Schools and robotics clubs buy construction sets from us through specialist dealers. Teachers ask for a robot that does something visible: a small tracked vehicle that drives up, aims and throws table-tennis balls at a target. Pupils of about 12 and over build it, steer it from a tablet over Bluetooth, and program it over USB type B. They also take it apart to build other things, so its structure must join our existing sets: holes on an 8 mm grid, M4 screws. Our sensor modules plug into RJ11 (6P4C) sockets. Dealers repair with hand tools and order single parts.

It is used indoors on floors and tables, and pupils handle it roughly. The battery must carry a UN 38.3 transport certificate and charge overnight from a computer's USB port (5 V, 0.5 A).

We are a small metalworking and assembly firm with a machine shop, sheet-metal work and printers. Outside suppliers do moulding, casting, extrusion, plating, turned parts and circuit boards.

| Need | Target or limit |
|---|---|
| Volume | 2,000 a year |
| Factory cost | 70 euros at most |
| Size at any aim, length x width x height | 380 x 210 x 360 mm at most |
| Mass | 1.6 kg at most |
| Driving | 0.5 m/s on the flat; climbs 15 degrees |
| Ball | 40 mm, 2.7 g, loaded by hand |
| Throw at 45 degrees | 1.5 m or more |
| Ball's energy | 0.05 J at most |
| Ready for the next ball | within 1.5 s |
| Aim | 5 degrees or lower to 45 or higher, in 10 s; holds with the power off |
| Supply | 7.4 V nominal, as in our other sets |
| Running time | one 45-minute lesson |
| Handling | 5 N on any projecting part, any direction, without shift or bend |

**Design reasoning**

**1. What the targets ask of each drive**

- Climbing: 1.6 kg x 9.81 x sin 15° = 4.1 N, shared by two tracks.
- Throwing: 1.5 m at 45 degrees needs about 3.8 m/s before air drag. The energy limit allows 6.1 m/s. I aim at 5 m/s, or 0.034 J.
- Aiming: the launcher will weigh about 0.39 kg, with its centre of mass some 55 mm from the pivot. That gives at most 0.21 N m.

**2. A sprung striker throws the ball**

Two spinning wheels could throw it. At 40 mm diameter they need 2,400 rpm for 5 m/s, which puts two fast open wheels near pupils' fingers. A striker on a rail, pulled by a rubber band, needs one slow motor and shows how it works.

The band pulls with 3.5 to 6 N over 40 mm: 4.75 N x 0.04 m = 0.19 J. The striker weighs about 50 g, so it reaches at most 2.8 m/s. A light ball can leave at nearly twice that, so I expect about 5 m/s.

A two-armed rotor draws the striker back and slips off its acetal dog twice a turn, so no trigger is needed. The band alone asks 6 N x 48 mm = 0.29 N m. I allow 0.4 N m with friction, against 0.45 rated and 1.0 at stall. At 50 rpm a shot is ready every 0.6 s.

**3. The ball lies on two of four guides**

The ball rolls on two inner guides and clears the outer pair by 2.4 mm. The lowest aim is 3.5 degrees, so on a level floor the guides always rise and the ball rolls back against the yoke.

The striker's face meets the ball 1.6 mm before the carriage reaches its rubber buffer. Of the band's 0.19 J I take 0.17 J, after friction, to reach the 13 mm buffer and squeeze it by about 2.9 mm: 0.17 J / 2.9 mm is a mean of 59 N. A hard stop within 0.3 mm would mean 570 N.

**4. A screw aims the launcher**

A gearmotor on the pivot would have to hold 0.21 N m with the power off. An M4 screw has a lead angle of 3.6 degrees, against a friction angle of 6.6 even at a coefficient of 0.1, and locks itself. Its nut pushes the launcher's tail through a 96 mm rod. One newton at the nut gives 22 to 29 N mm at the pivot, so the weight needs 0.21 / 0.0224 = 9 N. The driver's current limit allows 52 N.

About 20 mm of nut travel tilts the launcher by 47 degrees. At 220 rpm and 0.7 mm pitch that takes 8 s. The acetal nut slides on two steel tubes, which take the rod's side load off the screw.

**5. The chassis: motors at opposite corners**

Each drive motor with its encoder is 63 mm long, and there are 94 mm between the brackets. Two motors on one axis would need 126 mm, so one drives at the front right and the other at the rear left, as seen from the front. Both sides are then the same build, turned half round.

Seven pulley teeth pass per 18.8 mm link, so 75 teeth move the track 201 mm a turn. At 185 rpm that is 0.62 m/s. The ramp asks 4.1 N x 32 mm / 2 = 0.066 N m of each motor, which gives 0.2 rated and 0.6 at stall. At stall the track loads the wheel with about 31 N, 21.5 mm from the gearbox's boss: 109 MPa of bending in the 3.97 mm shaft.

The idler axle sits in a slot with 2 mm of take-up each way. A sprung tensioner would add parts on both sides.

**6. Two uprights, with the controller on edge**

Laid flat on the battery case, the 34 mm high controller would reach 102 mm above the floor. The launcher's tail pin comes down to 90 mm. So the controller stands on edge outside the left upright, and the launcher motor overhangs on the right by about the same amount.

The uprights are 30 mm wide outside and 27 mm inside. The cradle's end turns partly inside one of them on a radius of 13 mm.

**7. Few sections and few moulds**

The cost limit decides this.

- Flat beams all come from one 10 x 4 mm section in 6063. Rail, spine beam and guide blocks come from one hollow 24 x 8 mm extrusion, whose screw ports need only tapping.
- Channels, brackets, strips and the carriage and battery plates are 5052 sheet, laser cut and bent where needed. The inside bend radius equals the thickness, and the channels' corners are relieved.
- Nut plates, corner blocks and the riser block in 6061 bar carry the threads, since 1.5 mm sheet holds only two turns of M4.
- One acetal moulding, used eight times, makes all four wheels. One TPU moulding makes all 52 links.
- Cases are ABS with 1 degree of draft. The controller's cover is clear PC.
- Bushes, sleeves, hubs, collars and shafts are turned.

**8. Supply and leads**

Two lithium cells in series give 7.4 V. The pack is bought with its protection board. Four drivers limit the motors to 2, 2, 1.3 and 0.25 A, together under 5.6 A. With 0.25 A for the logic that makes 5.8 A, within the 6 A of lead and switch. Charging at 0.25 A takes 2.2 / 0.25 = 9 h and more.

The launcher motor's lead has slack for the tilt and is tied to the right upright. One drive motor's lead is tied to the left one.

**9. Making**

1. Saw, drill and tap beams and blocks; cut and bend the sheet; tumble, and send out for anodising.
2. Buy the mouldings, turned parts, boards, motors, pack and screws.

**10. Assembly and service**

1. Pin the nut plates and corner blocks into the channels.
2. Join front channel, right side beam, rear channel with battery, and left side beam.
3. Fit the left upright, then the controller on its arm.
4. Build the launcher on the bench. Thread it on the pivot shaft and close with the right upright.
5. Fit the elevating drive and its push rod.
6. Fit the wheels. Pin the tracks link by link and tension them.
7. Plug in the leads and hook on the band.

A track link changes by driving out two pins, and the battery case comes off with two screws.

**11. Check against the brief**

| Target | Verdict |
|---|---|
| Volume | Not shown: the processes suit 2,000 a year, with moulds only for repeated pieces, cases and the buffer, but our hours for about 40 robots a week have to be worked out |
| 70 euros | Not costed; served by shared sections, one wheel mould and one link mould; quotes and labour must be added up before release |
| Size | Met: 340 mm long at the lowest aim, 190 wide, 321 high at the upper stop |
| 1.6 kg | Estimated 1.4 kg; to be weighed |
| 0.5 m/s | 0.62 unloaded and about 0.55 under the ramp's load; to be tested with the tracks' own drag |
| 15 degrees | Torque is met; grip and tipping to be tested |
| Ball loaded by hand | Missed: the 40 mm ball fits the guides, but loading isn't safe without the guard described below |
| Throw 1.5 m | To be tested; 5 m/s gives 2.5 m before drag |
| 0.05 J | About 0.034 J; to be tested with new bands |
| Next ball in 1.5 s | Met: 0.6 s, or 1.0 s if the load slows the rotor to 30 rpm |
| Aim | Met: 3.5 to 50.5 degrees in 8 s; the screw holds it |
| 7.4 V | Met |
| 45 minutes | To be tested; 2.2 Ah allows a mean of 2.9 A |
| Overnight charge | To be tested: 9 h and more, and 0.25 A x 8.4 V = 2.1 W leaves little of the port's 2.5 W for losses; too slow between lessons |
| UN 38.3 | Certificate due from the pack's supplier |
| Grid, M4, RJ11, USB, Bluetooth | Met |
| 5 N handling | To be tested |
| Pupils' build, hand-tool repair, single parts | To be tried with pupils and a dealer: screws, plugs and driven pins need only hand tools, but pressed bushes and soldered boards have to be supplied fitted |

Weak spots that stay open:

- Each inner guide hangs on one screw at its root. Only friction and the tie near the muzzle hold the pair against a sideways push. At the muzzle, 5 N x 149 mm puts 0.75 N m on these joints; if they slip in the handling test, each guide needs a second screw at its root.
- A push of about 22 N on the rotor arm, with the aim at its stop, is estimated to bend the cradle's end flange. The rotor's own 21 N at stall is too near to that: its driver's limit must come down from 1.3 A, or the flange be stiffened.
- The aim has no position sensor; the processor finds the stops by motor current. If trials show that a timed aim doesn't repeat well enough, the pivot needs a sensor.

The gravest: the rotor is open close to where pupils load the ball, its tip presses with 1.0 N m / 48 mm = 21 N at stall, and there is no emergency stop beyond the slide switch. Safe loading is missed. Before release, the launcher needs a fixed guard that keeps fingers out of the rotor's sweep and the striker's run behind the yoke. A plain hood isn't enough: the striker's face is 24 mm wide and 32 mm high and comes forward over the yoke at each shot, so an opening that lets it through also lets a finger in. Three things have to be worked out:

- a narrower striking face, or a ball feed that keeps the hand away from that opening;
- a closure beside and under the rail, where the striker's posts and the band run, that clears the uprights at every aim;
- a trial of the openings with a test finger of a child's size.

The model doesn't have this guard yet.

design.py (build123d, millimetres) builds the pieces and their assembly, and ends with product, the parts list, where each made piece names the folder of its shop programs. Its other words: bodies: what moves as one, the first standing still; joins: how the copies of a body hold; joints: a tree, each at 0 in the pose drawn; stops: copies that meet at the end of a range; loops: pins that close a linkage; couples: gears, screws, belts and cables; followers: pushed along until they touch; rolls: how it runs on the floor; springs: their two ends; cables: drawn only; order: each copy with the way it comes from, and how far; show: about six seconds of the product at work; along: threaded on before the wire is fixed; yearly: how many are made in a year; spec: the ratings, loads, sizes and flows of such a product; drives: what moves each axis; tools: tool points with their payload. Part 1 of 3:

FILE: design.py
"""Tracked ball launcher, built from an anodised aluminium construction kit."""
from math import atan2, cos, degrees, hypot, radians, sin, sqrt, tan

from build123d import *


# Kit grid
GRID = 8
HOLE = 4.2  # for M4
BIG_HOLE = 8
M3, M4, M4_CORE = 3, 4, 3.3
NUT_H, M4_SINK = 3.2, 9  # ISO 4032 and ISO 10642 M4
DOWEL_L, DOWEL_PROUD, DOWEL_WALL = 8, 2.5, 0.8  # spring pin ISO 8752 4 x 8
PLAY = 0.1

# Beams
BEAM_W, BEAM_T = 10, 4
SIDE_HOLES, INNER_HOLES, OUTER_HOLES, MAST_HOLES, SHORT_HOLES = 23, 19, 16, 15, 13
TIE_ROWS = 13  # from the yoke to the band's screws
TAKE_UP = 2  # each way, in a slot under the idler axle's nuts
RAIL_W, RAIL_T = 24, 8
RAIL_VOID_W, RAIL_VOID_T, RAIL_VOID_R = 6.2, 5, 1
RAIL_POCKET_X, RAIL_POCKET_W, RAIL_POCKET_R, RAIL_SLIT = 4.75, 1.3, 0.4, 1.6
RAIL_ROWS, BLOCK_ROWS = 16, 2
SPINE_ROWS, SPINE_BLANK_ROWS, SPINE_THREAD = 9, 2, 13
BLOCK_BORE = 6

# Channels; the inside radius of every bend is one thickness
CHANNEL_W, CHANNEL_H, CHANNEL_T = 30, 10, 1.5
CHANNEL_DROP = 6  # from the web's outside to the holes in the flanges
CHANNEL_END_W, CHANNEL_RELIEF = 23, 3.5
CROSS_L, UPRIGHT_L, CRADLE_L = 100, 132, 68
SLOT_PITCH, SLOT_EDGE = 16, 10
NUT_PLATE_L, NUT_PLATE_W, NUT_PLATE_T, NUT_PLATE_R = 25, 8, 4, 1.2
CORNER_L, CORNER_W, CORNER_T, CORNER_R, CORNER_THREAD = 24, 14, 8, 1.6, 6

# Brackets and plates
MOUNT_T, MOUNT_W, MOUNT_H, MOUNT_FLANGE = 3, 26, 27.5, 10  # the flange ends 1 short of the track
MOUNT_EAR, MOUNT_EAR_R, MOUNT_FLANGE_HOLE, MOUNT_BORE = 16, 4.5, 6.5, 7.2
M3_CLEAR, M3_SINK = 3.4, 6.72  # ISO 10642 M3
PLATE_T, PLATE_R = 2, 2
ANGLE_COLUMNS, ANGLE_LONG, ANGLE_SHORT, ANGLE_FIRST = 3, 32, 24, 11
TAIL_COLUMNS = 2
RISER_W, RISER_T, RISER_X, RISER_THREAD, RISER_DRILLED = 30, 16, -2.5, 7.5, 8.6
STRIP_T, STRIP_D, STRIP_NECK_R = 1.5, 8.6, 1
TRAY_COLUMNS, TRAY_ROWS = 11, 3
WINDOW, WINDOW_T, WINDOW_HOLE, WINDOW_HOLES_AT = 42, 3, 3.2, 14
NOTCH_W, NOTCH_DEEP, NOTCH_AT = 6, 2.5, 11

# 25 mm gearmotor
GEARBOX_D, GEARBOX_L, CAN_D, CAN_L = 25, 23, 24.4, 31
MOTOR_SCREWS, MOTOR_BOSS_D, MOTOR_BOSS_H = 17, 7, 2.5
MOTOR_SHAFT, MOTOR_SHAFT_L, MOTOR_FLAT = 3.97, 20, 3.5  # the long shaft, which reaches a hub beyond bracket and beam
ROTOR_GEARBOX_L, ROTOR_CAN_L = 21, 29
MOTOR_BACK = GEARBOX_L + CAN_L
END_CAP_D, END_CAP_L, MAGNET_D, MAGNET_L = 21, 4, 14, 5

# N20 gearmotor with an M4 threaded shaft, which locks itself; 20 mm of the nut's travel tilt the launcher by 47 degrees.
# Its driver limits it to 0.25 A, or 52 N at the nut, and finds either stop by that current.
MICRO_W, MICRO_H, MICRO_GEARS, MICRO_CAN, MICRO_SCREWS = 12, 10, 9, 15, 9
MICRO_BOSS_D, MICRO_BOSS_H, MICRO_TAGS, MICRO_TAG = 5, 1.4, 7.3, (0.3, 1.5, 1.5)  # the N20's end cap: its bearing boss and two solder tags
MICRO_SCREW_HOLE = 1.8
LEAD_RISE = 8.5
LEAD_L, LEAD_PITCH = 45, 0.7  # the screw ends at the nut's rear stop, clear of the spine beam
TAG_BOARD_D, TAG_BOARD_TAB_W, TAG_BOARD_TAB_L, TAG_BOARD_T = 12.6, 8.6, 13, 1
TAG_BOARD_BORE, TAG_SLOT_L, TAG_SLOT_W = MICRO_BOSS_D + 2 * PLAY, 1.9, 0.7
TAG_SOCKET_AT = -6.5
NUT_BLOCK_LEFT, NUT_BLOCK_RIGHT, NUT_BLOCK_HALF, NUT_BLOCK_T, NUT_BLOCK_REAR = 13, 15, 13.5, 18, 12.5  # stops at 3 and 51 degrees
NUT_STEP_X, NUT_STEP_Y, NUT_PIN_RISE = -3, 4, 9
TUBE_D, TUBE_L, TUBE_SLIDE = 6, 38, 6.1

# Turned pieces
SHAFT_D, PIVOT_L, PIVOT_X, AXLE_L, AXLE_THREAD = 3.95, 156, -3, 46, 21
BORE, CHAMFER = 4, 0.3
HUB_D, HUB_T = 22, 6
SPIGOT_D, SPIGOT_L = BIG_HOLE - PLAY, 2  # centres the wheel
COLLAR_D, COLLAR_L = 9, 6
BUSH_D, BUSH_L, BUSH_FLANGE_D, BUSH_FLANGE_T = 8.08, 3, 10, 0.9
ROLLER_D, ROLLER_GROOVE = 7.8, 8.5
ROLLER_FLANGE_D, ROLLER_FLANGE_T, ROLLER_BORE = 11, 1, 5.6
ROLLER_L = ROLLER_GROOVE + 2 * ROLLER_FLANGE_T
SLEEVE_D, SLEEVE_COLLAR, SPACER_L = 7, 3.3, 4
JOURNAL_D, JOURNAL_L, SLEEVE_BORE, SLEEVE_EDGE = ROLLER_BORE - PLAY, ROLLER_L + 2 * PLAY, 4.1, 0.1

# Wheel: a gear of module 1 with half of a toothed pulley
GEAR_TEETH, GEAR_MODULE, GEAR_SHIFT, GEAR_W = 56, 1, -0.5, 3
PULLEY_TEETH, PULLEY_R, PULLEY_WALL = 75, 25, 2.5
GROOVE_DEEP, GROOVE_TOP, GROOVE_FLOOR = 0.7, 1.4, 0.8
WHEEL_HALF, WHEEL_WEB, DISH_DEEP, DISH_R = 6.5, 2.5, 1, 23.5
PETAL_R, PETAL_TIP, PETAL_WIDE, PETAL_HALF, PETAL_ROOT, PETAL_POINT = 3.8, 21, 16, 4, 2.5, 0.6
FLOWER_R, BUD_R, SPUR_AT, SPUR_W, CORE_AT, CORE_R = 11, 2.6, 23.9, 3.4, 16.6, 1.9
PEG_D, PEG_L, PEG_AT, PEG_GRIP = 2.4, 2, 6.8, 0.045  # the pegs locate the halves; screws or the axle's collar keep them together

# Track
LINK_PITCH, LINK_W, LINK_T, LINK_TEETH = 18.8, 26, 5, 7  # a link spans seven teeth of the pulley
WRAP_LINKS, RUN_LINKS = 6, 7
KNUCKLE_IN, KNUCKLE_OUT, KNUCKLE_GAP = 3.3, 8.3, 0.3
STUD_D, STUD_H, STUD_X, STUD_Y, STUD_AHEAD = 4.6, 0.7, 9.6, 4.2, 6.5
LINK_HOLE, LINK_HOLE_X, LINK_HOLE_Y = 2.8, 10.6, 1.5
GUIDE_X, GUIDE_T, GUIDE_L, GUIDE_H, GUIDE_TIP = 7.95, 2.2, 10, 6, 2
RIB_W, RIB_L, RIB_H, COG_H, COG_W = 6, 7, 3.6, 0.55, 0.9
PIN_D, PIN_HEAD_D, PIN_HEAD_H, PIN_HEAD_R, PIN_FREE, PIN_TIGHT = 2, 4, 1, 0.8, 2.2, 1.8
LINK_STRETCH = 0.05  # of each link, with the idler set for about 6 N in the track
PIN_FREE_Y = (PIN_FREE - PIN_D - LINK_PITCH) / 2 + LINK_STRETCH
LINK_TURN = LINK_TEETH * 360 / PULLEY_TEETH
PIN_CIRCLE_R = LINK_PITCH / 2 / sin(radians(LINK_TURN / 2))

# Chassis
AXLE_Z = PIN_CIRCLE_R * sin(radians(WRAP_LINKS / 2 * LINK_TURN)) + LINK_T / 2 + STUD_H
FRONT_Y, WHEELBASE, TRACK_X = -40, 144, 71
MID_Y, REAR_Y = FRONT_Y + WHEELBASE / 2, FRONT_Y + WHEELBASE
SIDE_X = CROSS_L / 2
DECK_Z = AXLE_Z + CHANNEL_DROP
DRIVE_TURN, IDLER_TURN = 12 * 360 / PULLEY_TEETH, 4 * 360 / PULLEY_TEETH
AXLE_X = 38.5
POST_X = 5 * GRID
UPRIGHT_X = POST_X + CHANNEL_DROP
CROSS_Z = DECK_Z + SLOT_EDGE + 3 * SLOT_PITCH
PIVOT_Z = DECK_Z + SLOT_EDGE + 5.5 * SLOT_PITCH
ARM_Z = DECK_Z + SLOT_EDGE + 7 * SLOT_PITCH
LEAD_Z = CROSS_Z + LEAD_RISE
WINDOW_Y = -CHANNEL_W / 2 - BEAM_T

# Launcher: x across, A from the pivot toward the muzzle, N from the pivot up, square to the rail
ELEVATION, ROTOR_TURN = 45, 12
LOWEST, HIGHEST = 3.5, 50.5  # the guides always rise, so that the ball stays against the yoke
CRADLE_X = -4.5
MAST_X = CRADLE_X + CRADLE_L / 2
SPINE_A = CHANNEL_DROP - CHANNEL_T
RAIL_N, YOKE_A = 39.5, 52.5
RAIL_TOP = RAIL_N + RAIL_T
RAIL_END_A = YOKE_A + GRID / 2 - RAIL_ROWS * GRID
RISER_FOOT = GRID + RAIL_T / 2
RISER_TOP_SCREWS = [(x, RAIL_END_A + k * GRID) for x, k in ((-GRID, 1.5), (GRID, 0.5))]
RISER_FOOT_SCREWS = [(CRADLE_X + x, SPINE_A - (SPINE_ROWS - 0.5) * GRID) for x in (-GRID, GRID)]
TAIL_X, TAIL_N = NUT_BLOCK_RIGHT - NUT_H, 25
TAIL_SCREWS = [(TAIL_X - ANGLE_FIRST, TAIL_N + k * GRID) for k in (0, 1)]
TAIL_PIN_A, TAIL_PIN_N = RAIL_END_A - ANGLE_FIRST - GRID, TAIL_N + GRID
PUSH_X = NUT_BLOCK_RIGHT + PLAY
TIE_A = YOKE_A + TIE_ROWS * GRID
ROTOR_N, ROTOR_X = 11 * GRID, 22.4
ARM_R = (SHORT_HOLES - 1) * GRID / 2

# Striker: the band pulls it with 6 to 3.5 N over a stroke of 40 mm. Cocking takes 0.4 N m, and the ball leaves at about 5 m/s.
FRONT_POST_A, POST_SPAN, ROLLER_X = 15.5, 24, 16
ROLLER_N = RAIL_N + (RAIL_T - ROLLER_L) / 2
CARRIAGE_W, CARRIAGE_EDGE, CARRIAGE_N = 40, 4.5, ROLLER_N + ROLLER_L + PLAY + SPACER_L
POST_FOOT_N = ROLLER_N - PLAY - SLEEVE_COLLAR
DOG_X, DOG_L, DOG_T, DOG_STEP, DOG_EDGE, DOG_PILOT = 13.5, 14, 12, 6.5, 3, 2.3
DOG_A = -ARM_R * sin(radians(ROTOR_TURN)) - BEAM_W / 2
DOG_STEP_X = CARRIAGE_W / 2 - DOG_X
DOG_SCREWS = [(DOG_EDGE, DOG_EDGE), (DOG_EDGE, DOG_T - DOG_EDGE)]
BUFFER_W, BUFFER_L, BUFFER_T, BUFFER_R = 18, 13, 4.5, 1  # a shot's 0.17 J squeeze its length by 22%
BUFFER_EAR_R, BUFFER_PEG_D, BUFFER_PEG_L = 2.8, 4.4, 5
BAND_W, BAND_T = 3, 1.5
BAND_LOW_N, BAND_HIGH_N = POST_FOOT_N + SLEEVE_COLLAR / 2, RAIL_N - BEAM_T - STRIP_T - NUT_H - SLEEVE_COLLAR / 2

# Battery
CASE_L, CASE_W, CASE_R, CASE_SEAM, CASE_H, WALL, DRAFT, PIN_DRAFT = 96, 42, 4, 13, 25.5, 2, 1, 0.6
CASE_BEVEL_W, CASE_BEVEL_H, CASE_EDGE_R, INSIDE_R = 9, 5.5, 2, 0.8
CASE_Y, LIP_H, LIP_T = 2 * MID_Y - GRID, 1.5, 0.9
CASE_POST_X, CASE_INSERT_Y, INSERT_D, INSERT_L = 39.8, 16, 5, 6
BOSS_D, BOSS_WELL, SCREW_CLEAR, PILOT_BOSS_D, PILOT, PILOT_L = 9, 6, 3.2, 6.4, 2.35, 10.5  # for tapping screws 2.9
CORD_X, CORD_NECK, CORD_FLANGE_D, CORD_FLANGE_T, CORD_OUT, CORD_DROOP = 39.8, 7, 9, 1.5, 13.5, 14  # the lead is captive in the case
PACK_L, PACK_W, PACK_T, PACK_PLAY, CASE_RIB_T = 69, 37, 19, 0.8, 1.2  # sleeved 2S pack of 18650 cells with its protection board
PAD_L, PAD_W, PAD_T, PAD_SEAT = 50, 14, 2, 0.25
DOOR_X, DOOR_TONGUE, DOOR_FRONT, DOOR_BACK, SEAM_W, SEAM_DEEP = 33, 4, -11, 20, 0.6, 0.3
THUMB_X, THUMB_PITCH, THUMB_W = 17.5, 3.2, 1.2

# Controller: x along the robot, y downward, z outward
CONTROL_Y, CONTROL_Z = 9 * GRID, ARM_Z + GRID
ARM_X = -UPRIGHT_X - BEAM_T
CONTROL_X = ARM_X - CHANNEL_H - 1
BASE_L, BASE_W, BASE_H, BASE_R = 104.2, 72, 12, 5
BUMPER_L, BUMPER_X, BUMPER_OUT, BUMPER_LOW = 26, 36, 6, 3
EAR_ROOT, EAR_TIP, EAR_H = 42, 22, 11
EAR_HOLE_Z = CONTROL_X - ARM_X + CHANNEL_DROP
COVER_L, COVER_W, COVER_R, DECK_LOW, DECK_HIGH = 106, 74, 6, 24, 34
DECK_FROM, DECK_TO, DECK_SLOPE, COVER_EDGE_R, COVER_PILOT_L = -22, 28, 7, 3, 6.8
BOARD_L, BOARD_W, BOARD_R, BOARD_T, BOARD_Z = 100, 68, 3, 1.6, 13.5
BOARD_TOP = BOARD_Z + BOARD_T
BOARD_HOLES = [(46, 30), (46, -30), (-46, -30), (-46, 15)]
POWER_AT, TERMINAL_AT, USB_AT, SWITCH_AT, BUTTON_AT = (-41.5, 23), (-27.5, 29.5), (27, -28.7), (-36.5, -27), (38.5, -25)
PORTS_AT = [(-11.5 + 14.2 * k, 29.5) for k in range(4)]
PIN_PORTS_AT = [(-46.8, -12.4), (-46.8, 1.6)]
RJ11_AT = [(-25 + 12.5 * k, -29) for k in range(4)]
MODULE_AT, MODULE_L, MODULE_W, MODULE_ROWS, MODULE_PINS = (2, -5), 42, 26, 20.32, 15
HEADER_PITCH, SOCKET_H, HEADER_H = 2.54, 8.5, 2.5
RADIO_AT, LEG_L = (33, -3), 3
POWER_W, POWER_H, POWER_REAR, POWER_MOUTH = 10, 9, 1, 12  # barrel socket PJ-063AH, measured from its first blade
POWER_BLADES = [(0, 0, 0, 3), (0, 6, 0, 2.3), (-4.5, 7, 90, 2.5), (4.5, 7, 90, 2.5)]  # x, y, turn and length of their slots
POWER_SLOT, POWER_PEG_Y, POWER_PEG_HOLE = 1, 9, 1.6
USB_LEGS, USB_LEG_HOLE, USB_REAR, USB_L = 12.04, 2.33, 6.2, 16.5  # USB type B socket, measured from its shell legs
RJ11_PEGS, RJ11_PEG_HOLE = [(-3.81, -2), (3.81, -2)], 2.4  # RJ11 socket of the narrow pattern
POWER_AXIS, PORT_H, PLUG_LEAD, PLUG_L, PLUG_GRIP = 5, 10, 11.5, 28, 0.06
GRID_HOLES_AT, LOUVRES_AT, LOUVRES, LOUVRE_L, LOUVRE_W, LOUVRE_TURN = (-2, -7), (0, 12), 9, 9, 2, 60
GRIPS_AT, GRIPS, GRIP_PITCH = (0, -2), 9, 4
TERMINAL_PITCH, SWITCH_PITCH, SWITCH_HOLE = 3.81, 4.7, 1.6

# Cable ties, each through a slot and round the edge of an upright's rear flange
STRAP_LOOP, STRAP_W, STRAP_T, STRAP_HEAD = 5, 2.5, 1, (5, 4.7, 3.6)
TIES_AT = [(s * 37.15, 15.7, DECK_Z + SLOT_EDGE + k * SLOT_PITCH) for s, k in ((1, 4), (-1, 2))]

ON_BASE = (Align.CENTER, Align.CENTER, Align.MIN)
HANGING = (Align.CENTER, Align.CENTER, Align.MAX)


# ---------------------------------------------------------------- beams

def beam(holes):
    """A flat beam along x with round ends."""
    with BuildPart() as part:
        with BuildSketch():
            SlotCenterToCenter((holes - 1) * GRID, BEAM_W)
        extrude(amount=BEAM_T)
        with GridLocations(GRID, 0, holes, 1):
            Hole(HOLE / 2)
    return part.part


def make_side_beam():
    """The idler's hole is a slot, in which the track is tensioned."""
    with BuildPart() as part:
        add(beam(SIDE_HOLES))
        with BuildSketch(), Locations((WHEELBASE / 2, 0)):
            SlotCenterToCenter(2 * TAKE_UP, HOLE)
        extrude(amount=BEAM_T, mode=Mode.SUBTRACT)
    return part.part


GUIDE_SINK_X = ((INNER_HOLES - 1) / 2 - TIE_ROWS) * GRID


def make_inner_guide():
    """The ball runs on its top, so the band's screw is sunk."""
    with BuildPart() as part:
        add(beam(INNER_HOLES))
        with Locations((GUIDE_SINK_X, 0, BEAM_T)):
            CounterSinkHole(HOLE / 2, M4_SINK / 2, BEAM_T, 90)
    return part.part


def make_outer_guide():
    return beam(OUTER_HOLES)


def make_mast_beam():
    return beam(MAST_HOLES)


def make_short_beam():
    return beam(SHORT_HOLES)


def rail_section():
    """The hollow 8 x 24 extrusion, with two screw ports that open into narrow pockets."""
    with BuildSketch() as section:
        RectangleRounded(RAIL_W, RAIL_T, 0.5)
        RectangleRounded(RAIL_VOID_W, RAIL_VOID_T, RAIL_VOID_R, mode=Mode.SUBTRACT)
        with GridLocations(2 * GRID, 0, 2, 1):
            Circle(M4_CORE / 2, mode=Mode.SUBTRACT)
        with GridLocations(2 * RAIL_POCKET_X, 0, 2, 1):
            RectangleRounded(RAIL_POCKET_W, RAIL_VOID_T, RAIL_POCKET_R, mode=Mode.SUBTRACT)
        with GridLocations(GRID + RAIL_POCKET_X, 0, 2, 1):
            Rectangle(GRID - RAIL_POCKET_X, RAIL_SLIT, mode=Mode.SUBTRACT)
    return section.sketch


def rail_holes(rows, skip=0):
    return [(x, (k + 0.5) * GRID) for k in range(skip, rows) for x in (-GRID, GRID)]


def hollow_beam(rows, skip=0):
    """A length of the extrusion, from y = 0 to the rear, with two rows of holes."""
    with BuildPart() as part:
        with BuildSketch(Plane.XZ):
            add(rail_section())
        extrude(amount=-rows * GRID)
        with Locations(*rail_holes(rows, skip)):
            Hole(HOLE / 2)
    return part.part


def make_rail():
    return hollow_beam(RAIL_ROWS)


def make_guide_block():
    with BuildPart() as part:
        add(hollow_beam(BLOCK_ROWS))
        with Locations((0, BLOCK_ROWS * GRID / 2)):
            Hole(BLOCK_BORE / 2)
    return part.part


def make_spine_beam():
    with BuildPart() as part:
        add(hollow_beam(SPINE_ROWS, SPINE_BLANK_ROWS))
        with BuildSketch(Plane.XZ):
            with GridLocations(2 * GRID, 0, 2, 1):
                Circle(M4 / 2)  # ports tapped M4
        extrude(amount=-SPINE_THREAD, mode=Mode.SUBTRACT)
    return part.part


# ---------------------------------------------------------------- sheet pieces

def u_section(width, height, t):
    """A bent U that stands on y = 0."""
    with BuildSketch() as section:
        with Locations((0, height)):
            RectangleRounded(width, 2 * height, 2 * t)
            RectangleRounded(width - 2 * t, 2 * height - 2 * t, t, mode=Mode.SUBTRACT)
            Rectangle(width, height, align=(Align.CENTER, Align.MIN), mode=Mode.SUBTRACT)
    return section.sketch


def l_section(foot, leg, t):
    """A bent L with its outer corner at the origin, the foot toward -x and the leg toward +y."""
    with BuildSketch() as section:
        with Locations((-2 * foot, 0)):
            add(u_section(4 * foot, leg, t))
        Rectangle(foot, leg, align=(Align.MAX, Align.MIN), mode=Mode.INTERSECT)
    return section.sketch


def slot_count(length):
    return round((length - 2 * SLOT_EDGE) / SLOT_PITCH) + 1


def channel(length):
    """A tray along x, open upward: slots run round its long bends, and each end flange has three holes."""
    slots = slot_count(length)
    with BuildPart() as part:
        with BuildSketch(Plane.YZ):
            add(u_section(CHANNEL_W, CHANNEL_H, CHANNEL_T))
        extrude(amount=length / 2 - CHANNEL_RELIEF, both=True)
        with BuildSketch(Plane.XZ):
            add(u_section(length, CHANNEL_H, CHANNEL_T))
        extrude(amount=CHANNEL_END_W / 2, both=True)
        with GridLocations(SLOT_PITCH, 0, slots - 1, 1):
            Hole(BIG_HOLE / 2)
        with GridLocations(SLOT_PITCH, 2 * GRID, slots, 2):
            Cylinder(HOLE / 2, CHANNEL_T, align=ON_BASE, mode=Mode.SUBTRACT)
        with GridLocations(SLOT_PITCH, 3 * GRID, slots, 2):
            Box(HOLE, GRID, CHANNEL_DROP, align=ON_BASE, mode=Mode.SUBTRACT)
        with BuildSketch(Plane.XZ):
            with Locations((0, CHANNEL_DROP)), GridLocations(SLOT_PITCH, 0, slots, 1):
                Circle(HOLE / 2)
        extrude(amount=CHANNEL_W, both=True, mode=Mode.SUBTRACT)
        with BuildSketch(Plane.YZ):
            with Locations((0, CHANNEL_DROP)):
                Circle(BORE / 2)
                with GridLocations(2 * GRID, 0, 2, 1):
                    Circle(HOLE / 2)
        extrude(amount=length, both=True, mode=Mode.SUBTRACT)
    return part.part


def make_cross_channel():
    return channel(CROSS_L)


def make_upright():
    return channel(UPRIGHT_L)


def make_cradle():
    return channel(CRADLE_L)


def make_nut_plate():
    """Takes two screws behind thin sheet. In a channel's end flange, a spring pin in its middle hole keeps it there."""
    with BuildPart() as part:
        with BuildSketch(Plane.YZ):
            RectangleRounded(NUT_PLATE_W, NUT_PLATE_T, NUT_PLATE_R, align=(Align.CENTER, Align.MIN))
        extrude(amount=NUT_PLATE_L / 2, both=True)
        Hole(BORE / 2)
        with GridLocations(2 * GRID, 0, 2, 1):
            Hole(M4 / 2)  # tapped
    return part.part


def blind_thread(thread, drilled):
    """An M4 hole from z = 0 downward."""
    with BuildPart() as part:
        Cylinder(M4 / 2, thread, align=HANGING)
        Cylinder(M4_CORE / 2, drilled, align=HANGING)
    return part.part


CORNER_TOWER_Z = SIDE_X - CHANNEL_T - POST_X


def make_corner_block():
    """Fills an end of the front channel, and leads the upright's screws into those of the side beam."""
    with BuildPart() as part:
        with BuildSketch(Plane.YZ), Locations((CHANNEL_T - CHANNEL_DROP, 0)):
            RectangleRounded(CORNER_T, CORNER_W, CORNER_R, align=Align.MIN)
        extrude(amount=CORNER_L / 2, both=True)
        Hole(BORE / 2)  # for the spring pin
        with Locations(Plane.XZ), Locations((0, CORNER_TOWER_Z)), GridLocations(2 * GRID, 0, 2, 1):
            Hole(HOLE / 2)
        with Locations(Rot(180, 0, 0)), GridLocations(2 * GRID, 0, 2, 1):
            add(blind_thread(CORNER_THREAD, CORNER_TOWER_Z), mode=Mode.SUBTRACT)
    return part.part


def mount_outline(top):
    """The motor bracket's face, up to y = top."""
    with BuildSketch() as face:
        Circle(MOUNT_W / 2)
        Rectangle(MOUNT_W, top, align=(Align.CENTER, Align.MIN))
        SlotCenterToCenter(2 * MOUNT_EAR, 2 * MOUNT_EAR_R)
        fillet([v for v in face.vertices() if abs(abs(v.Y) - MOUNT_EAR_R) < 0.01 and abs(v.X) < MOUNT_EAR - 1], PLATE_R)
        Circle(MOUNT_BORE / 2, mode=Mode.SUBTRACT)
    return face.sketch


def make_motor_bracket():
    """Takes a 25 mm gearmotor on either side: each pair of M3 holes is sunk from one face."""
    with BuildPart() as part:
        extrude(mount_outline(MOUNT_H - 2 * MOUNT_T), amount=MOUNT_T)
        with BuildSketch(Plane.YZ):
            with Locations((MOUNT_H, 0)):
                add(l_section(3 * MOUNT_T, MOUNT_FLANGE, MOUNT_T))
        extrude(amount=MOUNT_W / 2, both=True)
        fillet(part.edges().filter_by(Axis.Y).group_by(Axis.Z)[-1], PLATE_R)
        with GridLocations(2 * MOUNT_EAR, 0, 2, 1):
            Hole(M4 / 2)  # tapped
        with Locations((-GRID, 2 * GRID), (GRID, 2 * GRID)):
            Hole(HOLE / 2)
        with Locations((0, 0, MOUNT_T)), GridLocations(0, MOTOR_SCREWS, 1, 2):
            CounterSinkHole(M3_CLEAR / 2, M3_SINK / 2, MOUNT_T, 90)
        with Locations(Rot(180, 0, 0)), GridLocations(MOTOR_SCREWS, 0, 2, 1):
            CounterSinkHole(M3_CLEAR / 2, M3_SINK / 2, MOUNT_T, 90)
        with BuildSketch(Plane.XZ.offset(-MOUNT_H)):
            with Locations((0, MOUNT_FLANGE_HOLE)), GridLocations(GRID, 0, 3, 1):
                Circle(HOLE / 2)
        extrude(amount=MOUNT_T + 1, mode=Mode.SUBTRACT)
    return part.part


def angle_holes(columns, leg):
    return [((k - (columns - 1) / 2) * GRID, reach) for reach in range(ANGLE_FIRST, leg - GRID // 2, GRID) for k in range(columns)]


def angle(columns, leg):
    """The foot runs toward -y and the leg up."""
    with BuildPart() as part:
        with BuildSketch(Plane.YZ):
            add(l_section(leg, leg, PLATE_T))
        extrude(amount=columns * GRID / 2, both=True)
        fillet(part.edges().filter_by(Axis.Y).group_by(Axis.Z)[-1] + part.edges().filter_by(Axis.Z).group_by(Axis.Y)[0], PLATE_R)
        with Locations(*[(x, -y) for x, y in angle_holes(columns, leg)]):
            Hole(HOLE / 2)
        with BuildSketch(Plane.XZ):
            with Locations(*angle_holes(columns, leg)):
                Circle(HOLE / 2)
        extrude(amount=PLATE_T, mode=Mode.SUBTRACT)
    return part.part


def make_angle_bracket():
    return angle(ANGLE_COLUMNS, ANGLE_LONG)


def make_tail_bracket():
    return angle(TAIL_COLUMNS, ANGLE_SHORT)


RISER_H = RAIL_N - RISER_FOOT
RISER_HOLES = [*[Plane((x - RISER_X, RAIL_END_A - a, 0)) for x, a in RISER_TOP_SCREWS],
               *[-Plane((x - RISER_X, RAIL_END_A - a, -RISER_H)) for x, a in RISER_FOOT_SCREWS],
               *[Plane((x - RISER_X, 0, n - RAIL_N), z_dir=(0, 1, 0)) for x, n in TAIL_SCREWS]]


def make_riser_block():
    """Stands on the spine beam, with the rail on its top and the tail bracket on its back at y = 0."""
    with BuildPart() as part:
        Box(RISER_W, RISER_T, RISER_H, align=(Align.CENTER, Align.MAX, Align.MAX))
        with Locations(*RISER_HOLES):
            add(blind_thread(RISER_THREAD, RISER_DRILLED), mode=Mode.SUBTRACT)
    return part.part


def strip(holes):
    """A scalloped link strip."""
    with BuildPart() as part:
        with BuildSketch() as outline:
            with GridLocations(GRID, 0, holes, 1):
                Circle(STRIP_D / 2)
            fillet([v for v in outline.vertices() if abs(v.Y) > 0.1], STRIP_NECK_R)
        extrude(amount=STRIP_T)
        with GridLocations(GRID, 0, holes, 1):
            Hole(HOLE / 2)
    return part.part


def make_guide_tie():
    return strip(3)


def make_carriage_tie():
    return strip(5)


def make_carriage_plate():
    """The origin lies between the front posts. The tail at the right carries the dog."""
    half, dog, rear = CARRIAGE_W / 2, FRONT_POST_A - DOG_A, POST_SPAN + CARRIAGE_EDGE
    tail = DOG_X - 1
    with BuildPart() as part:
        with BuildSketch() as outline:
            Polygon((-half, -CARRIAGE_EDGE), (half, -CARRIAGE_EDGE), (half, dog + DOG_T + 1), (tail, dog + DOG_T + 1), (tail, rear), (-half, rear), align=None)
            fillet(outline.vertices(), 1)
        extrude(amount=PLATE_T)
        with Locations((0, 0), (0, POST_SPAN)), GridLocations(GRID, 0, 5, 1):
            Hole(HOLE / 2)
        with Locations((0, GRID)), GridLocations(2 * GRID, 0, 2, 1):
            Hole(HOLE / 2)
        with Locations((DOG_X, dog)), Locations(*DOG_SCREWS):
            Hole(SCREW_CLEAR / 2)
    return part.part


def make_striker_dog():
    """The rotor's round tip pushes square on the face at y = 0, and slips off over the step."""
    with BuildPart() as part:
        Box(DOG_L, DOG_T, DOG_T, align=(Align.MIN, Align.MIN, Align.MAX))
        with Locations((DOG_STEP_X, 0)):
            Box(DOG_L, DOG_T, DOG_STEP, align=(Align.MIN, Align.MIN, Align.MAX), mode=Mode.SUBTRACT)
        with Locations(*DOG_SCREWS):
            Hole(DOG_PILOT / 2)
    return part.part


def make_buffer():
    """Pegged into two holes of the rail and backed by the yoke; the nut plate under the carriage runs into its end at +y."""
    with BuildPart() as part:
        with BuildSketch():
            with Locations((0, BEAM_W / 2 - GRID)):
                RectangleRounded(BUFFER_W, BUFFER_L, BUFFER_R, align=(Align.CENTER, Align.MIN))
            SlotCenterToCenter(2 * GRID, 2 * BUFFER_EAR_R)
        extrude(amount=BUFFER_T, taper=DRAFT)
        with GridLocations(2 * GRID, 0, 2, 1):
            Cylinder(BUFFER_PEG_D / 2, BUFFER_PEG_L, align=HANGING)
        chamfer(part.edges().group_by(Axis.Z)[0], 2 * CHAMFER)
    return part.part


def make_battery_plate():
    with BuildPart() as part:
        with BuildSketch():
            RectangleRounded(TRAY_COLUMNS * GRID, TRAY_ROWS * GRID, PLATE_R)
        extrude(amount=STRIP_T)
        with GridLocations(GRID, GRID, TRAY_COLUMNS, TRAY_ROWS):
            Hole(HOLE / 2)
    return part.part


def make_motor_plate():
    """The clear plate that carries the micro motor."""
    with BuildPart() as part:
        with BuildSketch() as outline:
            RectangleRounded(WINDOW, WINDOW, PLATE_R)
            with GridLocations(WINDOW, 2 * NOTCH_AT, 2, 2):
                Rectangle(2 * NOTCH_DEEP, NOTCH_W, mode=Mode.SUBTRACT)
            with Locations((NOTCH_AT, WINDOW / 2), (0, -WINDOW / 2)):
                Rectangle(NOTCH_W, 2 * NOTCH_DEEP, mode=Mode.SUBTRACT)
        extrude(amount=WINDOW_T)
        Hole(HOLE / 2)
        with GridLocations(2 * GRID, 2 * LEAD_RISE, 2, 2):
            Hole(HOLE / 2)
        with GridLocations(WINDOW_HOLES_AT, 2 * WINDOW_HOLES_AT, 3, 2):
            Hole(WINDOW_HOLE / 2)
        with GridLocations(2 * WINDOW_HOLES_AT, 0, 2, 1):
            Hole(WINDOW_HOLE / 2)
        with GridLocations(MICRO_SCREWS, 0, 2, 1):
            Hole(MICRO_SCREW_HOLE / 2)
    return part.part


def make_lead_nut():
    """The lead screw runs along z. The push rod's pin crosses above it, and two guide tubes below take the rod's moment."""
    with BuildPart() as part:
        with BuildSketch(Plane.XY.offset(-NUT_BLOCK_REAR)):
            Polygon((-NUT_BLOCK_LEFT, -NUT_BLOCK_HALF), (NUT_BLOCK_RIGHT, -NUT_BLOCK_HALF), (NUT_BLOCK_RIGHT, NUT_BLOCK_HALF),
                    (NUT_STEP_X, NUT_BLOCK_HALF), (NUT_STEP_X, NUT_STEP_Y), (-NUT_BLOCK_LEFT, NUT_STEP_Y), align=None)
        extrude(amount=NUT_BLOCK_T)
        Hole(M4 / 2)  # tapped
        with Locations((0, -LEAD_RISE)), GridLocations(2 * GRID, 0, 2, 1):
            Hole(TUBE_SLIDE / 2)
        with Locations(Plane.YZ), Locations((NUT_PIN_RISE, 0)):
            Hole(M4 / 2)  # tapped
    return part.part


# ---------------------------------------------------------------- turned pieces

def ring(d, bore, length, edge=CHAMFER):
    """A turned ring on z = 0, with its four edges chamfered."""
    with BuildPart() as part:
        with BuildSketch(Plane.XZ) as section:
            with Locations((bore / 2, 0)):
                Rectangle((d - bore) / 2, length, align=Align.MIN)
            if edge:
                chamfer(section.vertices(), edge)
        revolve(axis=Axis.Z)
    return part.part


def make_bush():
    """Its flange stands on z = 0, and its seat is knurled."""
    top = BUSH_FLANGE_T + BUSH_L
    with BuildPart() as part:
        with BuildSketch(Plane.XZ) as section:
            Polygon((BORE / 2, 0), (BUSH_FLANGE_D / 2, 0), (BUSH_FLANGE_D / 2, BUSH_FLANGE_T), (BUSH_D / 2, BUSH_FLANGE_T), (BUSH_D / 2, top), (BORE / 2, top), align=None)
            chamfer(section.vertices().group_by(Axis.Y)[-1], CHAMFER)
        revolve(axis=Axis.Z)
    return part.part


def make_post_sleeve():
    """The roller's journal, with a collar at its foot. The post's screw clamps it against the spacer, and its length sets the roller's play."""
    top = SLEEVE_COLLAR + JOURNAL_L
    with BuildPart() as part:
        with BuildSketch(Plane.XZ) as section:
            Polygon((SLEEVE_BORE / 2, 0), (SLEEVE_D / 2, 0), (SLEEVE_D / 2, SLEEVE_COLLAR), (JOURNAL_D / 2, SLEEVE_COLLAR), (JOURNAL_D / 2, top), (SLEEVE_BORE / 2, top), align=None)
            chamfer(section.vertices().group_by(Axis.Y)[0], CHAMFER)
            chamfer(section.vertices().group_by(Axis.Y)[-1], SLEEVE_EDGE)
        revolve(axis=Axis.Z)
    return part.part


def make_roller():
    """Turns on its sleeve, with the rail's edge between its flanges."""
    with BuildPart() as part:
        add(ring(ROLLER_FLANGE_D, ROLLER_BORE, ROLLER_L))
        with Locations((0, 0, ROLLER_FLANGE_T)):
            add(ring(ROLLER_FLANGE_D + 1, ROLLER_D, ROLLER_GROOVE, 0), mode=Mode.SUBTRACT)
    return part.part


def make_guide_tube():
    """Clamped to the cross beam by a long screw, whose head ends the lead nut's travel."""
    return ring(TUBE_D, HOLE, TUBE_L, 0)


def make_collar():
    with BuildPart() as part:
        add(ring(COLLAR_D, BORE, COLLAR_L))
        with BuildSketch(Plane.YZ):
            with Locations((0, COLLAR_L / 2)):
                Circle(M3 / 2)  # tapped for the set screw
        extrude(amount=COLLAR_D, mode=Mode.SUBTRACT)
    return part.part


def make_hub():
    """Sits on a 4 mm D shaft, with the set screw on the flat."""
    with BuildPart() as part:
        with BuildSketch(Plane.XZ) as section:
            Polygon((BORE / 2, 0), (HUB_D / 2, 0), (HUB_D / 2, HUB_T), (SPIGOT_D / 2, HUB_T), (SPIGOT_D / 2, HUB_T + SPIGOT_L), (BORE / 2, HUB_T + SPIGOT_L), align=None)
            chamfer([v for v in section.vertices() if v.X > SPIGOT_D or abs(v.Y - HUB_T) > PLAY], CHAMFER)
        revolve(axis=Axis.Z)
        with PolarLocations(GRID, 4, 45):
            Hole(M4 / 2)  # tapped
        with BuildSketch(Plane.YZ):
            with Locations((0, HUB_T / 2)):
                Circle(M3 / 2)  # tapped
        extrude(amount=HUB_D, mode=Mode.SUBTRACT)
    return part.part


def make_pivot_shaft():
    with BuildPart() as part:
        Cylinder(SHAFT_D / 2, PIVOT_L, align=ON_BASE)
        chamfer(part.edges().filter_by(GeomType.CIRCLE), CHAMFER)
    return part.part


def make_idler_axle():
    with BuildPart() as part:
        Cylinder(M4 / 2, AXLE_THREAD, align=ON_BASE)  # threaded
        Cylinder(SHAFT_D / 2, AXLE_L, align=ON_BASE)
        ends = part.edges().filter_by(GeomType.CIRCLE).sort_by(Axis.Z)
        chamfer([ends[0], ends[-1]], CHAMFER)
    return part.part


def make_track_pin():
    """Knurled under the head, where the link's outer knuckle grips it."""
    with BuildPart() as part:
        Cylinder(PIN_D / 2, LINK_W, align=HANGING)
        Cylinder(PIN_HEAD_D / 2, PIN_HEAD_H, align=ON_BASE)
        chamfer(part.edges().sort_by(Axis.Z)[0], CHAMFER)
        fillet(part.edges().sort_by(Axis.Z)[-1], PIN_HEAD_R)
    return part.part


# ---------------------------------------------------------------- wheel and track

def polar(r, turn):
    return r * cos(radians(turn)), r * sin(radians(turn))


def gear_outline():
    """Each flank is an arc through three points of the 20 degree involute."""
    pitch_r, pressure = GEAR_MODULE * GEAR_TEETH / 2, radians(20)
    tip_r, root_r = (pitch_r + GEAR_MODULE * (GEAR_SHIFT + k) for k in (1, -1.15))
    base_r = pitch_r * cos(pressure)

    def half_angle(r):
        roll = sqrt((r / base_r) ** 2 - 1)
        return (90 + degrees(2 * GEAR_SHIFT * tan(pressure))) / GEAR_TEETH + degrees(tan(pressure) - pressure - roll + atan2(roll, 1))

    radii, step = (root_r, (root_r + tip_r) / 2, tip_r), 360 / GEAR_TEETH
    edges = []
    for k in range(GEAR_TEETH):
        rising = [polar(r, k * step - half_angle(r)) for r in radii]
        falling = [polar(r, k * step + half_angle(r)) for r in reversed(radii)]
        edges += [Edge.make_three_point_arc(*rising), Edge.make_line(rising[-1], falling[0]),
                  Edge.make_three_point_arc(*falling), Edge.make_line(falling[-1], polar(root_r, (k + 1) * step - half_angle(root_r)))]
    return Face(Wire(edges))


def flower():
    """The raised hub: four round petals and four pointed ones."""
    with BuildSketch() as shape:
        Circle(FLOWER_R)
        with PolarLocations(GRID, 4):
            SlotCenterToCenter(2 * GRID, 2 * PETAL_R)
        with PolarLocations(0, 4, 45):
            Polygon((GRID, -PETAL_ROOT), (PETAL_WIDE, -PETAL_HALF), (PETAL_TIP, -PETAL_POINT), (PETAL_TIP, PETAL_POINT), (PETAL_WIDE, PETAL_HALF), (GRID, PETAL_ROOT), align=None)
        with PolarLocations(FLOWER_R, 8, 22.5):
            Circle(BUD_R)
    return shape.sketch


def make_wheel_half():
    """Two of these, pegged back to back, make a wheel. The outer face lies on z = 0.
    Both pegs stand on one side, so the halves close only with the pulley's teeth in line."""
    floor = DISH_DEEP + WHEEL_WEB
    with BuildPart() as part:
        extrude(gear_outline(), amount=GEAR_W, dir=(0, 0, 1))
        with BuildSketch(Plane.XY.offset(GEAR_W)):
            Circle(PULLEY_R)
            with PolarLocations(PULLEY_R, PULLEY_TEETH, 180 / PULLEY_TEETH):
                Polygon((-GROOVE_DEEP, -GROOVE_FLOOR / 2), (0, -GROOVE_TOP / 2), (0, GROOVE_TOP / 2), (-GROOVE_DEEP, GROOVE_FLOOR / 2), align=None, mode=Mode.SUBTRACT)
        extrude(amount=WHEEL_HALF - GEAR_W)
        with BuildSketch():  # dish in the outer face
            Circle(DISH_R)
            with PolarLocations(SPUR_AT, 4):
                Rectangle(SPUR_W, SPUR_W, rotation=45, mode=Mode.SUBTRACT)
            add(flower(), mode=Mode.SUBTRACT)
        extrude(amount=DISH_DEEP, mode=Mode.SUBTRACT)
        with BuildSketch(Plane.XY.offset(floor)):  # cored from the mating face
            Circle(PULLEY_R - PULLEY_WALL)
            add(flower(), mode=Mode.SUBTRACT)
            with PolarLocations(CORE_AT, 4, 45):
                Circle(CORE_R)
        extrude(amount=WHEEL_HALF - floor, mode=Mode.SUBTRACT)
        Hole(BIG_HOLE / 2)
        for radius, first in (GRID, 0), (2 * GRID, 0), (hypot(GRID, GRID), 45):
            with PolarLocations(radius, 4, first):
                Hole(HOLE / 2)
        with Locations((0, 0, WHEEL_HALF)):
            with PolarLocations(PEG_AT, 2, 45, 180):
                Cylinder(PEG_D / 2 + PEG_GRIP, PEG_L, align=ON_BASE)
            with PolarLocations(PEG_AT, 2, 225, 180):
                Cylinder(PEG_D / 2, PEG_L + 0.5, align=HANGING, mode=Mode.SUBTRACT)
    return part.part

def make_track_link():
    """The tread faces +z. The pin is tight in the three knuckles at +y and free in the two at -y."""
    half, reach = LINK_PITCH / 2, LINK_T + 2 * KNUCKLE_GAP
    with BuildPart() as part:
        with BuildSketch(Plane.YZ):
            SlotCenterToCenter(LINK_PITCH, LINK_T)
            with Locations((half, 0)):
                Circle(PIN_TIGHT / 2, mode=Mode.SUBTRACT)
            with Locations((PIN_FREE_Y, 0)):
                Circle(PIN_FREE / 2, mode=Mode.SUBTRACT)
        extrude(amount=LINK_W / 2, both=True)
        with BuildSketch():  # gaps between the knuckles
            with Locations((0, half)), GridLocations(KNUCKLE_IN + KNUCKLE_OUT, 0, 2, 1):
                Rectangle(KNUCKLE_OUT - KNUCKLE_IN + KNUCKLE_GAP, reach)
            with Locations((0, -half)):
                Rectangle(2 * KNUCKLE_IN + KNUCKLE_GAP, reach)
                with GridLocations(LINK_W, 0, 2, 1):
                    Rectangle(LINK_W - 2 * KNUCKLE_OUT + KNUCKLE_GAP, reach)
        extrude(amount=LINK_T, both=True, mode=Mode.SUBTRACT)
        with Locations((0, 0, LINK_T / 2)), Locations((0, STUD_AHEAD), (-STUD_X, -STUD_Y), (STUD_X, -STUD_Y)):
            Cone(STUD_D / 2, STUD_D / 2 - STUD_H, STUD_H, align=ON_BASE)
        with Locations((-LINK_HOLE_X, LINK_HOLE_Y), (LINK_HOLE_X, LINK_HOLE_Y)):
            Hole(LINK_HOLE / 2)
        inner = Plane.XY.offset(-LINK_T / 2)
        for x in -GUIDE_X, GUIDE_X:  # guide teeth, on either side of the wheel
            with BuildSketch(inner), Locations((x, 0)):
                Rectangle(GUIDE_T, GUIDE_L)
            with BuildSketch(inner.offset(-GUIDE_H)), Locations((x, 0)):
                Rectangle(GUIDE_T - 0.6, GUIDE_TIP)
            loft()
        with BuildSketch(inner):  # rib with three cogs, which the pulley drives
            Rectangle(RIB_W, RIB_L)
        extrude(amount=-RIB_H, taper=4)
        with BuildSketch(inner.offset(-RIB_H)), GridLocations(0, radians(360 / PULLEY_TEETH) * PULLEY_R, 1, 3):
            Rectangle(RIB_W - 1, COG_W)
        extrude(amount=-COG_H, taper=18)
    return part.part


# ---------------------------------------------------------------- battery case

def case_block(inset, to, edge=0):
    """The case's outside, less inset, drafted from the seam to the height given and rounded there."""
    with BuildPart() as part:
        with BuildSketch(Plane.XY.offset(CASE_SEAM)):
            RectangleRounded(CASE_L - 2 * inset, CASE_W - 2 * inset, CASE_R - inset)
        extrude(amount=to - CASE_SEAM, taper=DRAFT)
        if edge:
            fillet(part.faces().sort_by(Axis.Z)[-(to > CASE_SEAM)].edges(), edge)
    return part.part


def lid_block(inset):
    """The lid's outside, less inset, with the long bevel at its front."""
    slope = degrees(atan2(CASE_BEVEL_H, CASE_BEVEL_W))
    with BuildPart() as part:
        add(case_block(inset, CASE_H - inset, INSIDE_R if inset else CASE_EDGE_R))
        split(bisect_by=Plane((0, -CASE_W / 2, CASE_H - CASE_BEVEL_H), z_dir=(0, *polar(1, 90 + slope))).offset(-inset), keep=Keep.BOTTOM)
    return part.part


def post(d, low, high, draft=DRAFT):
    """A drafted round boss or core pin, d across at z = low."""
    with BuildPart() as part:
        with BuildSketch(Plane.XY.offset(low)):
            Circle(d / 2)
        extrude(amount=high - low, taper=draft)
    return part.part


def cord_notch():
    """The six-sided hole for the cord grip's neck, and its way down through the base's lip."""
    with BuildPart() as part:
        with BuildSketch(Plane.XZ.offset(CASE_W / 2)), Locations((CORD_X, CASE_SEAM)):
            RegularPolygon(CORD_NECK / 2, 6)
            Rectangle(CORD_NECK, LIP_H, align=(Align.CENTER, Align.MIN))
        extrude(amount=-2 * WALL)
    return part.part


def pad_seat(z):
    """A shallow recess for a pad, in the floor or ceiling at this height."""
    with BuildPart() as part:
        with BuildSketch(Plane.XY.offset(z)):
            RectangleRounded(PAD_L + 1, PAD_W + 1, PLATE_R)
        extrude(amount=PAD_SEAT, both=True)
    return part.part


CASE_POSTS = [(-CASE_POST_X, 0), (CASE_POST_X, 0)]
CASE_INSERTS = [(-POST_X, CASE_INSERT_Y), (POST_X, CASE_INSERT_Y)]


def case_wells():
    """What is cored from the underside: the wells of the lid screws."""
    with BuildPart() as part:
        with Locations(*CASE_POSTS):
            add(post(BOSS_WELL + 0.4, 0, CASE_SEAM - WALL))
            Cylinder(SCREW_CLEAR / 2, CASE_SEAM, align=ON_BASE)
    return part.part


def make_battery_base():
    with BuildPart() as part:
        add(case_block(0, 0, INSIDE_R))
        add(case_block(WALL - LIP_T, CASE_SEAM + LIP_H))
        add(case_block(WALL, WALL, INSIDE_R), mode=Mode.SUBTRACT)
        add(pad_seat(WALL), mode=Mode.SUBTRACT)
        with BuildSketch(Plane.XY.offset(CASE_SEAM)):
            RectangleRounded(CASE_L - 2 * WALL, CASE_W - 2 * WALL, CASE_R - WALL)
        extrude(amount=LIP_H, mode=Mode.SUBTRACT)
        with Locations(*CASE_POSTS):
            add(post(BOSS_D, WALL, CASE_SEAM))
        with Locations(*CASE_INSERTS):
            add(post(BOSS_D, WALL, INSERT_L + WALL))
            Cylinder(INSERT_D / 2, INSERT_L, align=ON_BASE, mode=Mode.SUBTRACT)  # the inserts are moulded in
        with BuildSketch(Plane.XY.offset(WALL)), GridLocations(PACK_L + 2 * PACK_PLAY + CASE_RIB_T, PACK_W - PACK_T, 2, 2):  # ribs at the ends of the cells
            Rectangle(CASE_RIB_T, 4)
        extrude(amount=5, taper=DRAFT)
        add(case_wells(), mode=Mode.SUBTRACT)
        add(cord_notch(), mode=Mode.SUBTRACT)
    return part.part


def lid_room():
    """The lid's inside, with the rebate for the base's lip and its half of the cord grip's hole."""
    with BuildPart() as part:
        add(lid_block(WALL))
        add(pad_seat(CASE_H - WALL))
        add(case_block(WALL - LIP_T - PLAY, CASE_SEAM + LIP_H + 0.2))
        with BuildSketch(Plane.XZ.offset(CASE_W / 2)), Locations((CORD_X, CASE_SEAM)):
            RegularPolygon(CORD_NECK / 2, 6)
        extrude(amount=-2 * WALL)
    return part.part


def make_battery_lid():
    ceiling = CASE_H - WALL
    with BuildPart() as part:
        add(lid_block(0))
        add(lid_room(), mode=Mode.SUBTRACT)
        with Locations(*CASE_POSTS):
            add(post(PILOT_BOSS_D - 0.4, ceiling, CASE_SEAM))
            add(post(PILOT, CASE_SEAM, CASE_SEAM + PILOT_L, PIN_DRAFT), mode=Mode.SUBTRACT)
        with BuildSketch(Plane.XY.offset(CASE_H)):  # door seam
            with BuildLine():
                Polyline((DOOR_X, DOOR_FRONT), (DOOR_X, -DOOR_TONGUE), (DOOR_X - DOOR_TONGUE, 0), (DOOR_X - DOOR_TONGUE, GRID), (DOOR_X, GRID + DOOR_TONGUE), (DOOR_X, DOOR_BACK))
                offset(amount=SEAM_W / 2)
            make_face()
            with Locations((THUMB_X, GRID / 2)), GridLocations(THUMB_PITCH, 0, 3, 1):  # thumb grooves
                SlotOverall(GRID, THUMB_W, rotation=90)
        extrude(amount=-SEAM_DEEP, mode=Mode.SUBTRACT)
    return part.part


def make_pack_pad():
    """Foam in base and lid, between which the pack lies. It is drawn free, a quarter of its thickness into the pack."""
    with BuildPart() as part:
        with BuildSketch():
            RectangleRounded(PAD_L, PAD_W, PLATE_R)
        extrude(amount=PAD_T)
    return part.part


# ---------------------------------------------------------------- controller

def bumper(inset):
    """A wedge-shaped corner guard at +y, less inset."""
    with BuildPart() as part:
        with BuildSketch():
            Polygon((-BUMPER_L / 2 + inset, BASE_W / 2 - 2 + inset), (BUMPER_L / 2 - inset, BASE_W / 2 - 2 + inset),
                    (BUMPER_L / 2 - inset - 3, BASE_W / 2 + BUMPER_OUT - inset), (-BUMPER_L / 2 + inset + 3, BASE_W / 2 + BUMPER_OUT - inset), align=None)
        extrude(amount=BASE_H - 1, taper=DRAFT)
        split(bisect_by=Plane((0, BASE_W / 2 + BUMPER_OUT, BUMPER_LOW), z_dir=(0, BASE_H - 1 - BUMPER_LOW, BUMPER_OUT + 1)).offset(-inset), keep=Keep.BOTTOM)
    return part.part


def base_wells():
    """What is cored from the underside: the screw wells and the hollows of the guards."""
    with BuildPart() as part:
        with Locations(*BOARD_HOLES):
            add(post(BOSS_WELL + 0.4, 0, BOARD_Z - WALL))
            Cylinder(SCREW_CLEAR / 2, BOARD_Z, align=ON_BASE)
        with PolarLocations(0, 2), GridLocations(2 * BUMPER_X, 0, 2, 1):
            add(bumper(WALL))
    return part.part


def ear_holes():
    return [(y, EAR_HOLE_Z) for y in (-GRID, 0, GRID)]


def make_controller_base():
    with BuildPart() as part:
        with BuildSketch():
            RectangleRounded(BASE_L, BASE_W, BASE_R)
        extrude(amount=BASE_H, taper=DRAFT)
        with PolarLocations(0, 2), GridLocations(2 * BUMPER_X, 0, 2, 1):
            add(bumper(0))
        with BuildSketch(Plane.XY.offset(BASE_H)):
            RectangleRounded(BASE_L - 2 * WALL, BASE_W - 2 * WALL, BASE_R - WALL)
        extrude(amount=WALL - BASE_H, taper=DRAFT, mode=Mode.SUBTRACT)
        fillet([e for e in part.edges(Select.LAST) if abs(e.center().Z - WALL) < 0.01], INSIDE_R)
        with Locations(*BOARD_HOLES):
            add(post(BOSS_D + 0.4, WALL, BOARD_Z))
        for x in -1, 1:  # ears, which straddle the 100 mm channel
            with BuildSketch(), Locations((x * (BASE_L - WALL) / 2, 0)):
                Rectangle(WALL, EAR_ROOT)
            with BuildSketch(Plane.XY.offset(-EAR_H)), Locations((x * (BASE_L - WALL) / 2, 0)):
                Rectangle(WALL - 0.2, EAR_TIP)
            loft()
        with BuildSketch(Plane.YZ), Locations(*ear_holes()):
            Circle(HOLE / 2)
        extrude(amount=BASE_L, both=True, mode=Mode.SUBTRACT)
        add(base_wells(), mode=Mode.SUBTRACT)
    return part.part


def cover_block(inset):
    """The cover's outside, less inset: a low deck at both long sides and a high one between them."""
    low, high, front, back = DECK_LOW - inset, DECK_HIGH - inset, DECK_FROM + inset, DECK_TO - inset
    with BuildPart() as part:
        with BuildSketch(Plane.XY.offset(BASE_H)):
            RectangleRounded(COVER_L - 2 * inset, COVER_W - 2 * inset, COVER_R - inset)
        extrude(amount=DECK_HIGH, taper=DRAFT)
        with BuildSketch(Plane.YZ) as section:
            Polygon((-COVER_W, 0), (COVER_W, 0), (COVER_W, low), (back, low), (back - 0.2, low + 3 + inset / 2), (back - DECK_SLOPE + inset / 2, high),
                    (front + 0.3, high), (front, low), (-COVER_W, low), align=None)
            fillet([v for v in section.vertices() if v.Y > low + 1], COVER_EDGE_R - inset)
        extrude(amount=COVER_L, both=True, mode=Mode.INTERSECT)
    return part.part


def cover_well():
    """Cores the tall boss from outside."""
    return Pos(*BOARD_HOLES[-1]) * post(SCREW_CLEAR, DECK_HIGH, DECK_LOW)


def make_controller_cover():
    with BuildPart() as part:
        add(cover_block(0))
        add(cover_block(WALL), mode=Mode.SUBTRACT)
        for x, y in BOARD_HOLES:
            roof = (DECK_HIGH if DECK_FROM < y < DECK_TO else DECK_LOW) - WALL / 2
            with Locations((x, y)):
                add(post(PILOT_BOSS_D - 0.4, roof, BOARD_TOP))
                add(post(PILOT, BOARD_TOP, BOARD_TOP + COVER_PILOT_L, PIN_DRAFT), mode=Mode.SUBTRACT)
        add(cover_well(), mode=Mode.SUBTRACT)
        power_left, power_right = (POWER_AT[0] + s * (POWER_W / 2 + 0.5) for s in (-1, 1))
        bays = [(RJ11_AT[0][0] - 6.5, USB_AT[0] + 6.5, DECK_FROM - 0.3, -COVER_W), (power_left, PORTS_AT[-1][0] + 7.5, TERMINAL_AT[1] - 4.8, COVER_W),
                (power_left, power_right, POWER_AT[1] - POWER_REAR - 0.4, COVER_W)]
        for left, right, near, far in bays:  # bays for the sockets
            with BuildSketch(Plane.XY.offset(BASE_H)), Locations(((left + right) / 2, (near + far) / 2)):
                Rectangle(right - left, abs(far - near))
            extrude(amount=DECK_HIGH - BASE_H, taper=-0.6, mode=Mode.SUBTRACT)
        with BuildSketch(Plane.XY.offset(DECK_LOW - WALL)):
            with Locations(SWITCH_AT):
                Rectangle(4, 7)
            with Locations(BUTTON_AT):
                Circle(2.2)
        extrude(amount=WALL, mode=Mode.SUBTRACT)
        with BuildSketch(Plane.XY.offset(DECK_HIGH - WALL)):
            with Locations(GRID_HOLES_AT), GridLocations(GRID, GRID, 4, 2):
                Circle(HOLE / 2)
            with Locations((PIN_PORTS_AT[0][0], (PIN_PORTS_AT[0][1] + PIN_PORTS_AT[1][1]) / 2)):
                Rectangle(5.4, 26.5)
            with Locations(LOUVRES_AT), GridLocations(GRID, 0, LOUVRES, 1):
                SlotOverall(LOUVRE_L, LOUVRE_W, rotation=LOUVRE_TURN)
        extrude(amount=WALL, mode=Mode.SUBTRACT)
        with BuildSketch(Plane.XY.offset(DECK_HIGH)), Locations(GRIPS_AT), GridLocations(COVER_L - 1, GRIP_PITCH, 2, GRIPS):  # grip notches
            Rectangle(2.2, 1.6)
        extrude(amount=-1, mode=Mode.SUBTRACT)
    return part.part


POWER_LEGS = [(Pos(x, y) * Rot(0, 0, turn), length) for x, y, turn, length in POWER_BLADES]


def make_main_board():
    with BuildPart() as part:
        with BuildSketch():
            RectangleRounded(BOARD_L, BOARD_W, BOARD_R)
        extrude(amount=BOARD_T)
        with Locations(*BOARD_HOLES):
            Hole(SCREW_CLEAR / 2)
        with Locations(SWITCH_AT), GridLocations(0, SWITCH_PITCH, 1, 3):
            Hole(SWITCH_HOLE / 2)
        with Locations(USB_AT), GridLocations(USB_LEGS, 0, 2, 1):
            Hole(USB_LEG_HOLE / 2)
        with Locations(*RJ11_AT), Locations(*RJ11_PEGS):
            Hole(RJ11_PEG_HOLE / 2)
        with Locations(POWER_AT), Locations((0, POWER_PEG_Y)):
            Hole(POWER_PEG_HOLE / 2)
        with BuildSketch(), Locations(POWER_AT):
            for place, length in POWER_LEGS:
                with Locations(place):
                    SlotOverall(length, POWER_SLOT)
        extrude(amount=BOARD_T, mode=Mode.SUBTRACT)
    return part.part


def make_processor_board():
    with BuildPart() as part:
        with BuildSketch():
            RectangleRounded(MODULE_L, MODULE_W, PLATE_R)
        extrude(amount=BOARD_T)
    return part.part


def make_motor_board():
    """Lies on the N20's end cap, round its boss, and is soldered on its tags."""
    with BuildPart() as part:
        with BuildSketch() as outline:
            Circle(TAG_BOARD_D / 2)
            Rectangle(TAG_BOARD_TAB_W, TAG_BOARD_TAB_L, align=(Align.CENTER, Align.MAX))
            fillet([v for v in outline.vertices() if v.Y < -1], 1)
            with GridLocations(MICRO_TAGS, 0, 2, 1):
                SlotOverall(TAG_SLOT_L, TAG_SLOT_W, rotation=90, mode=Mode.SUBTRACT)
        extrude(amount=TAG_BOARD_T)
        Hole(TAG_BOARD_BORE / 2)
    return part.part
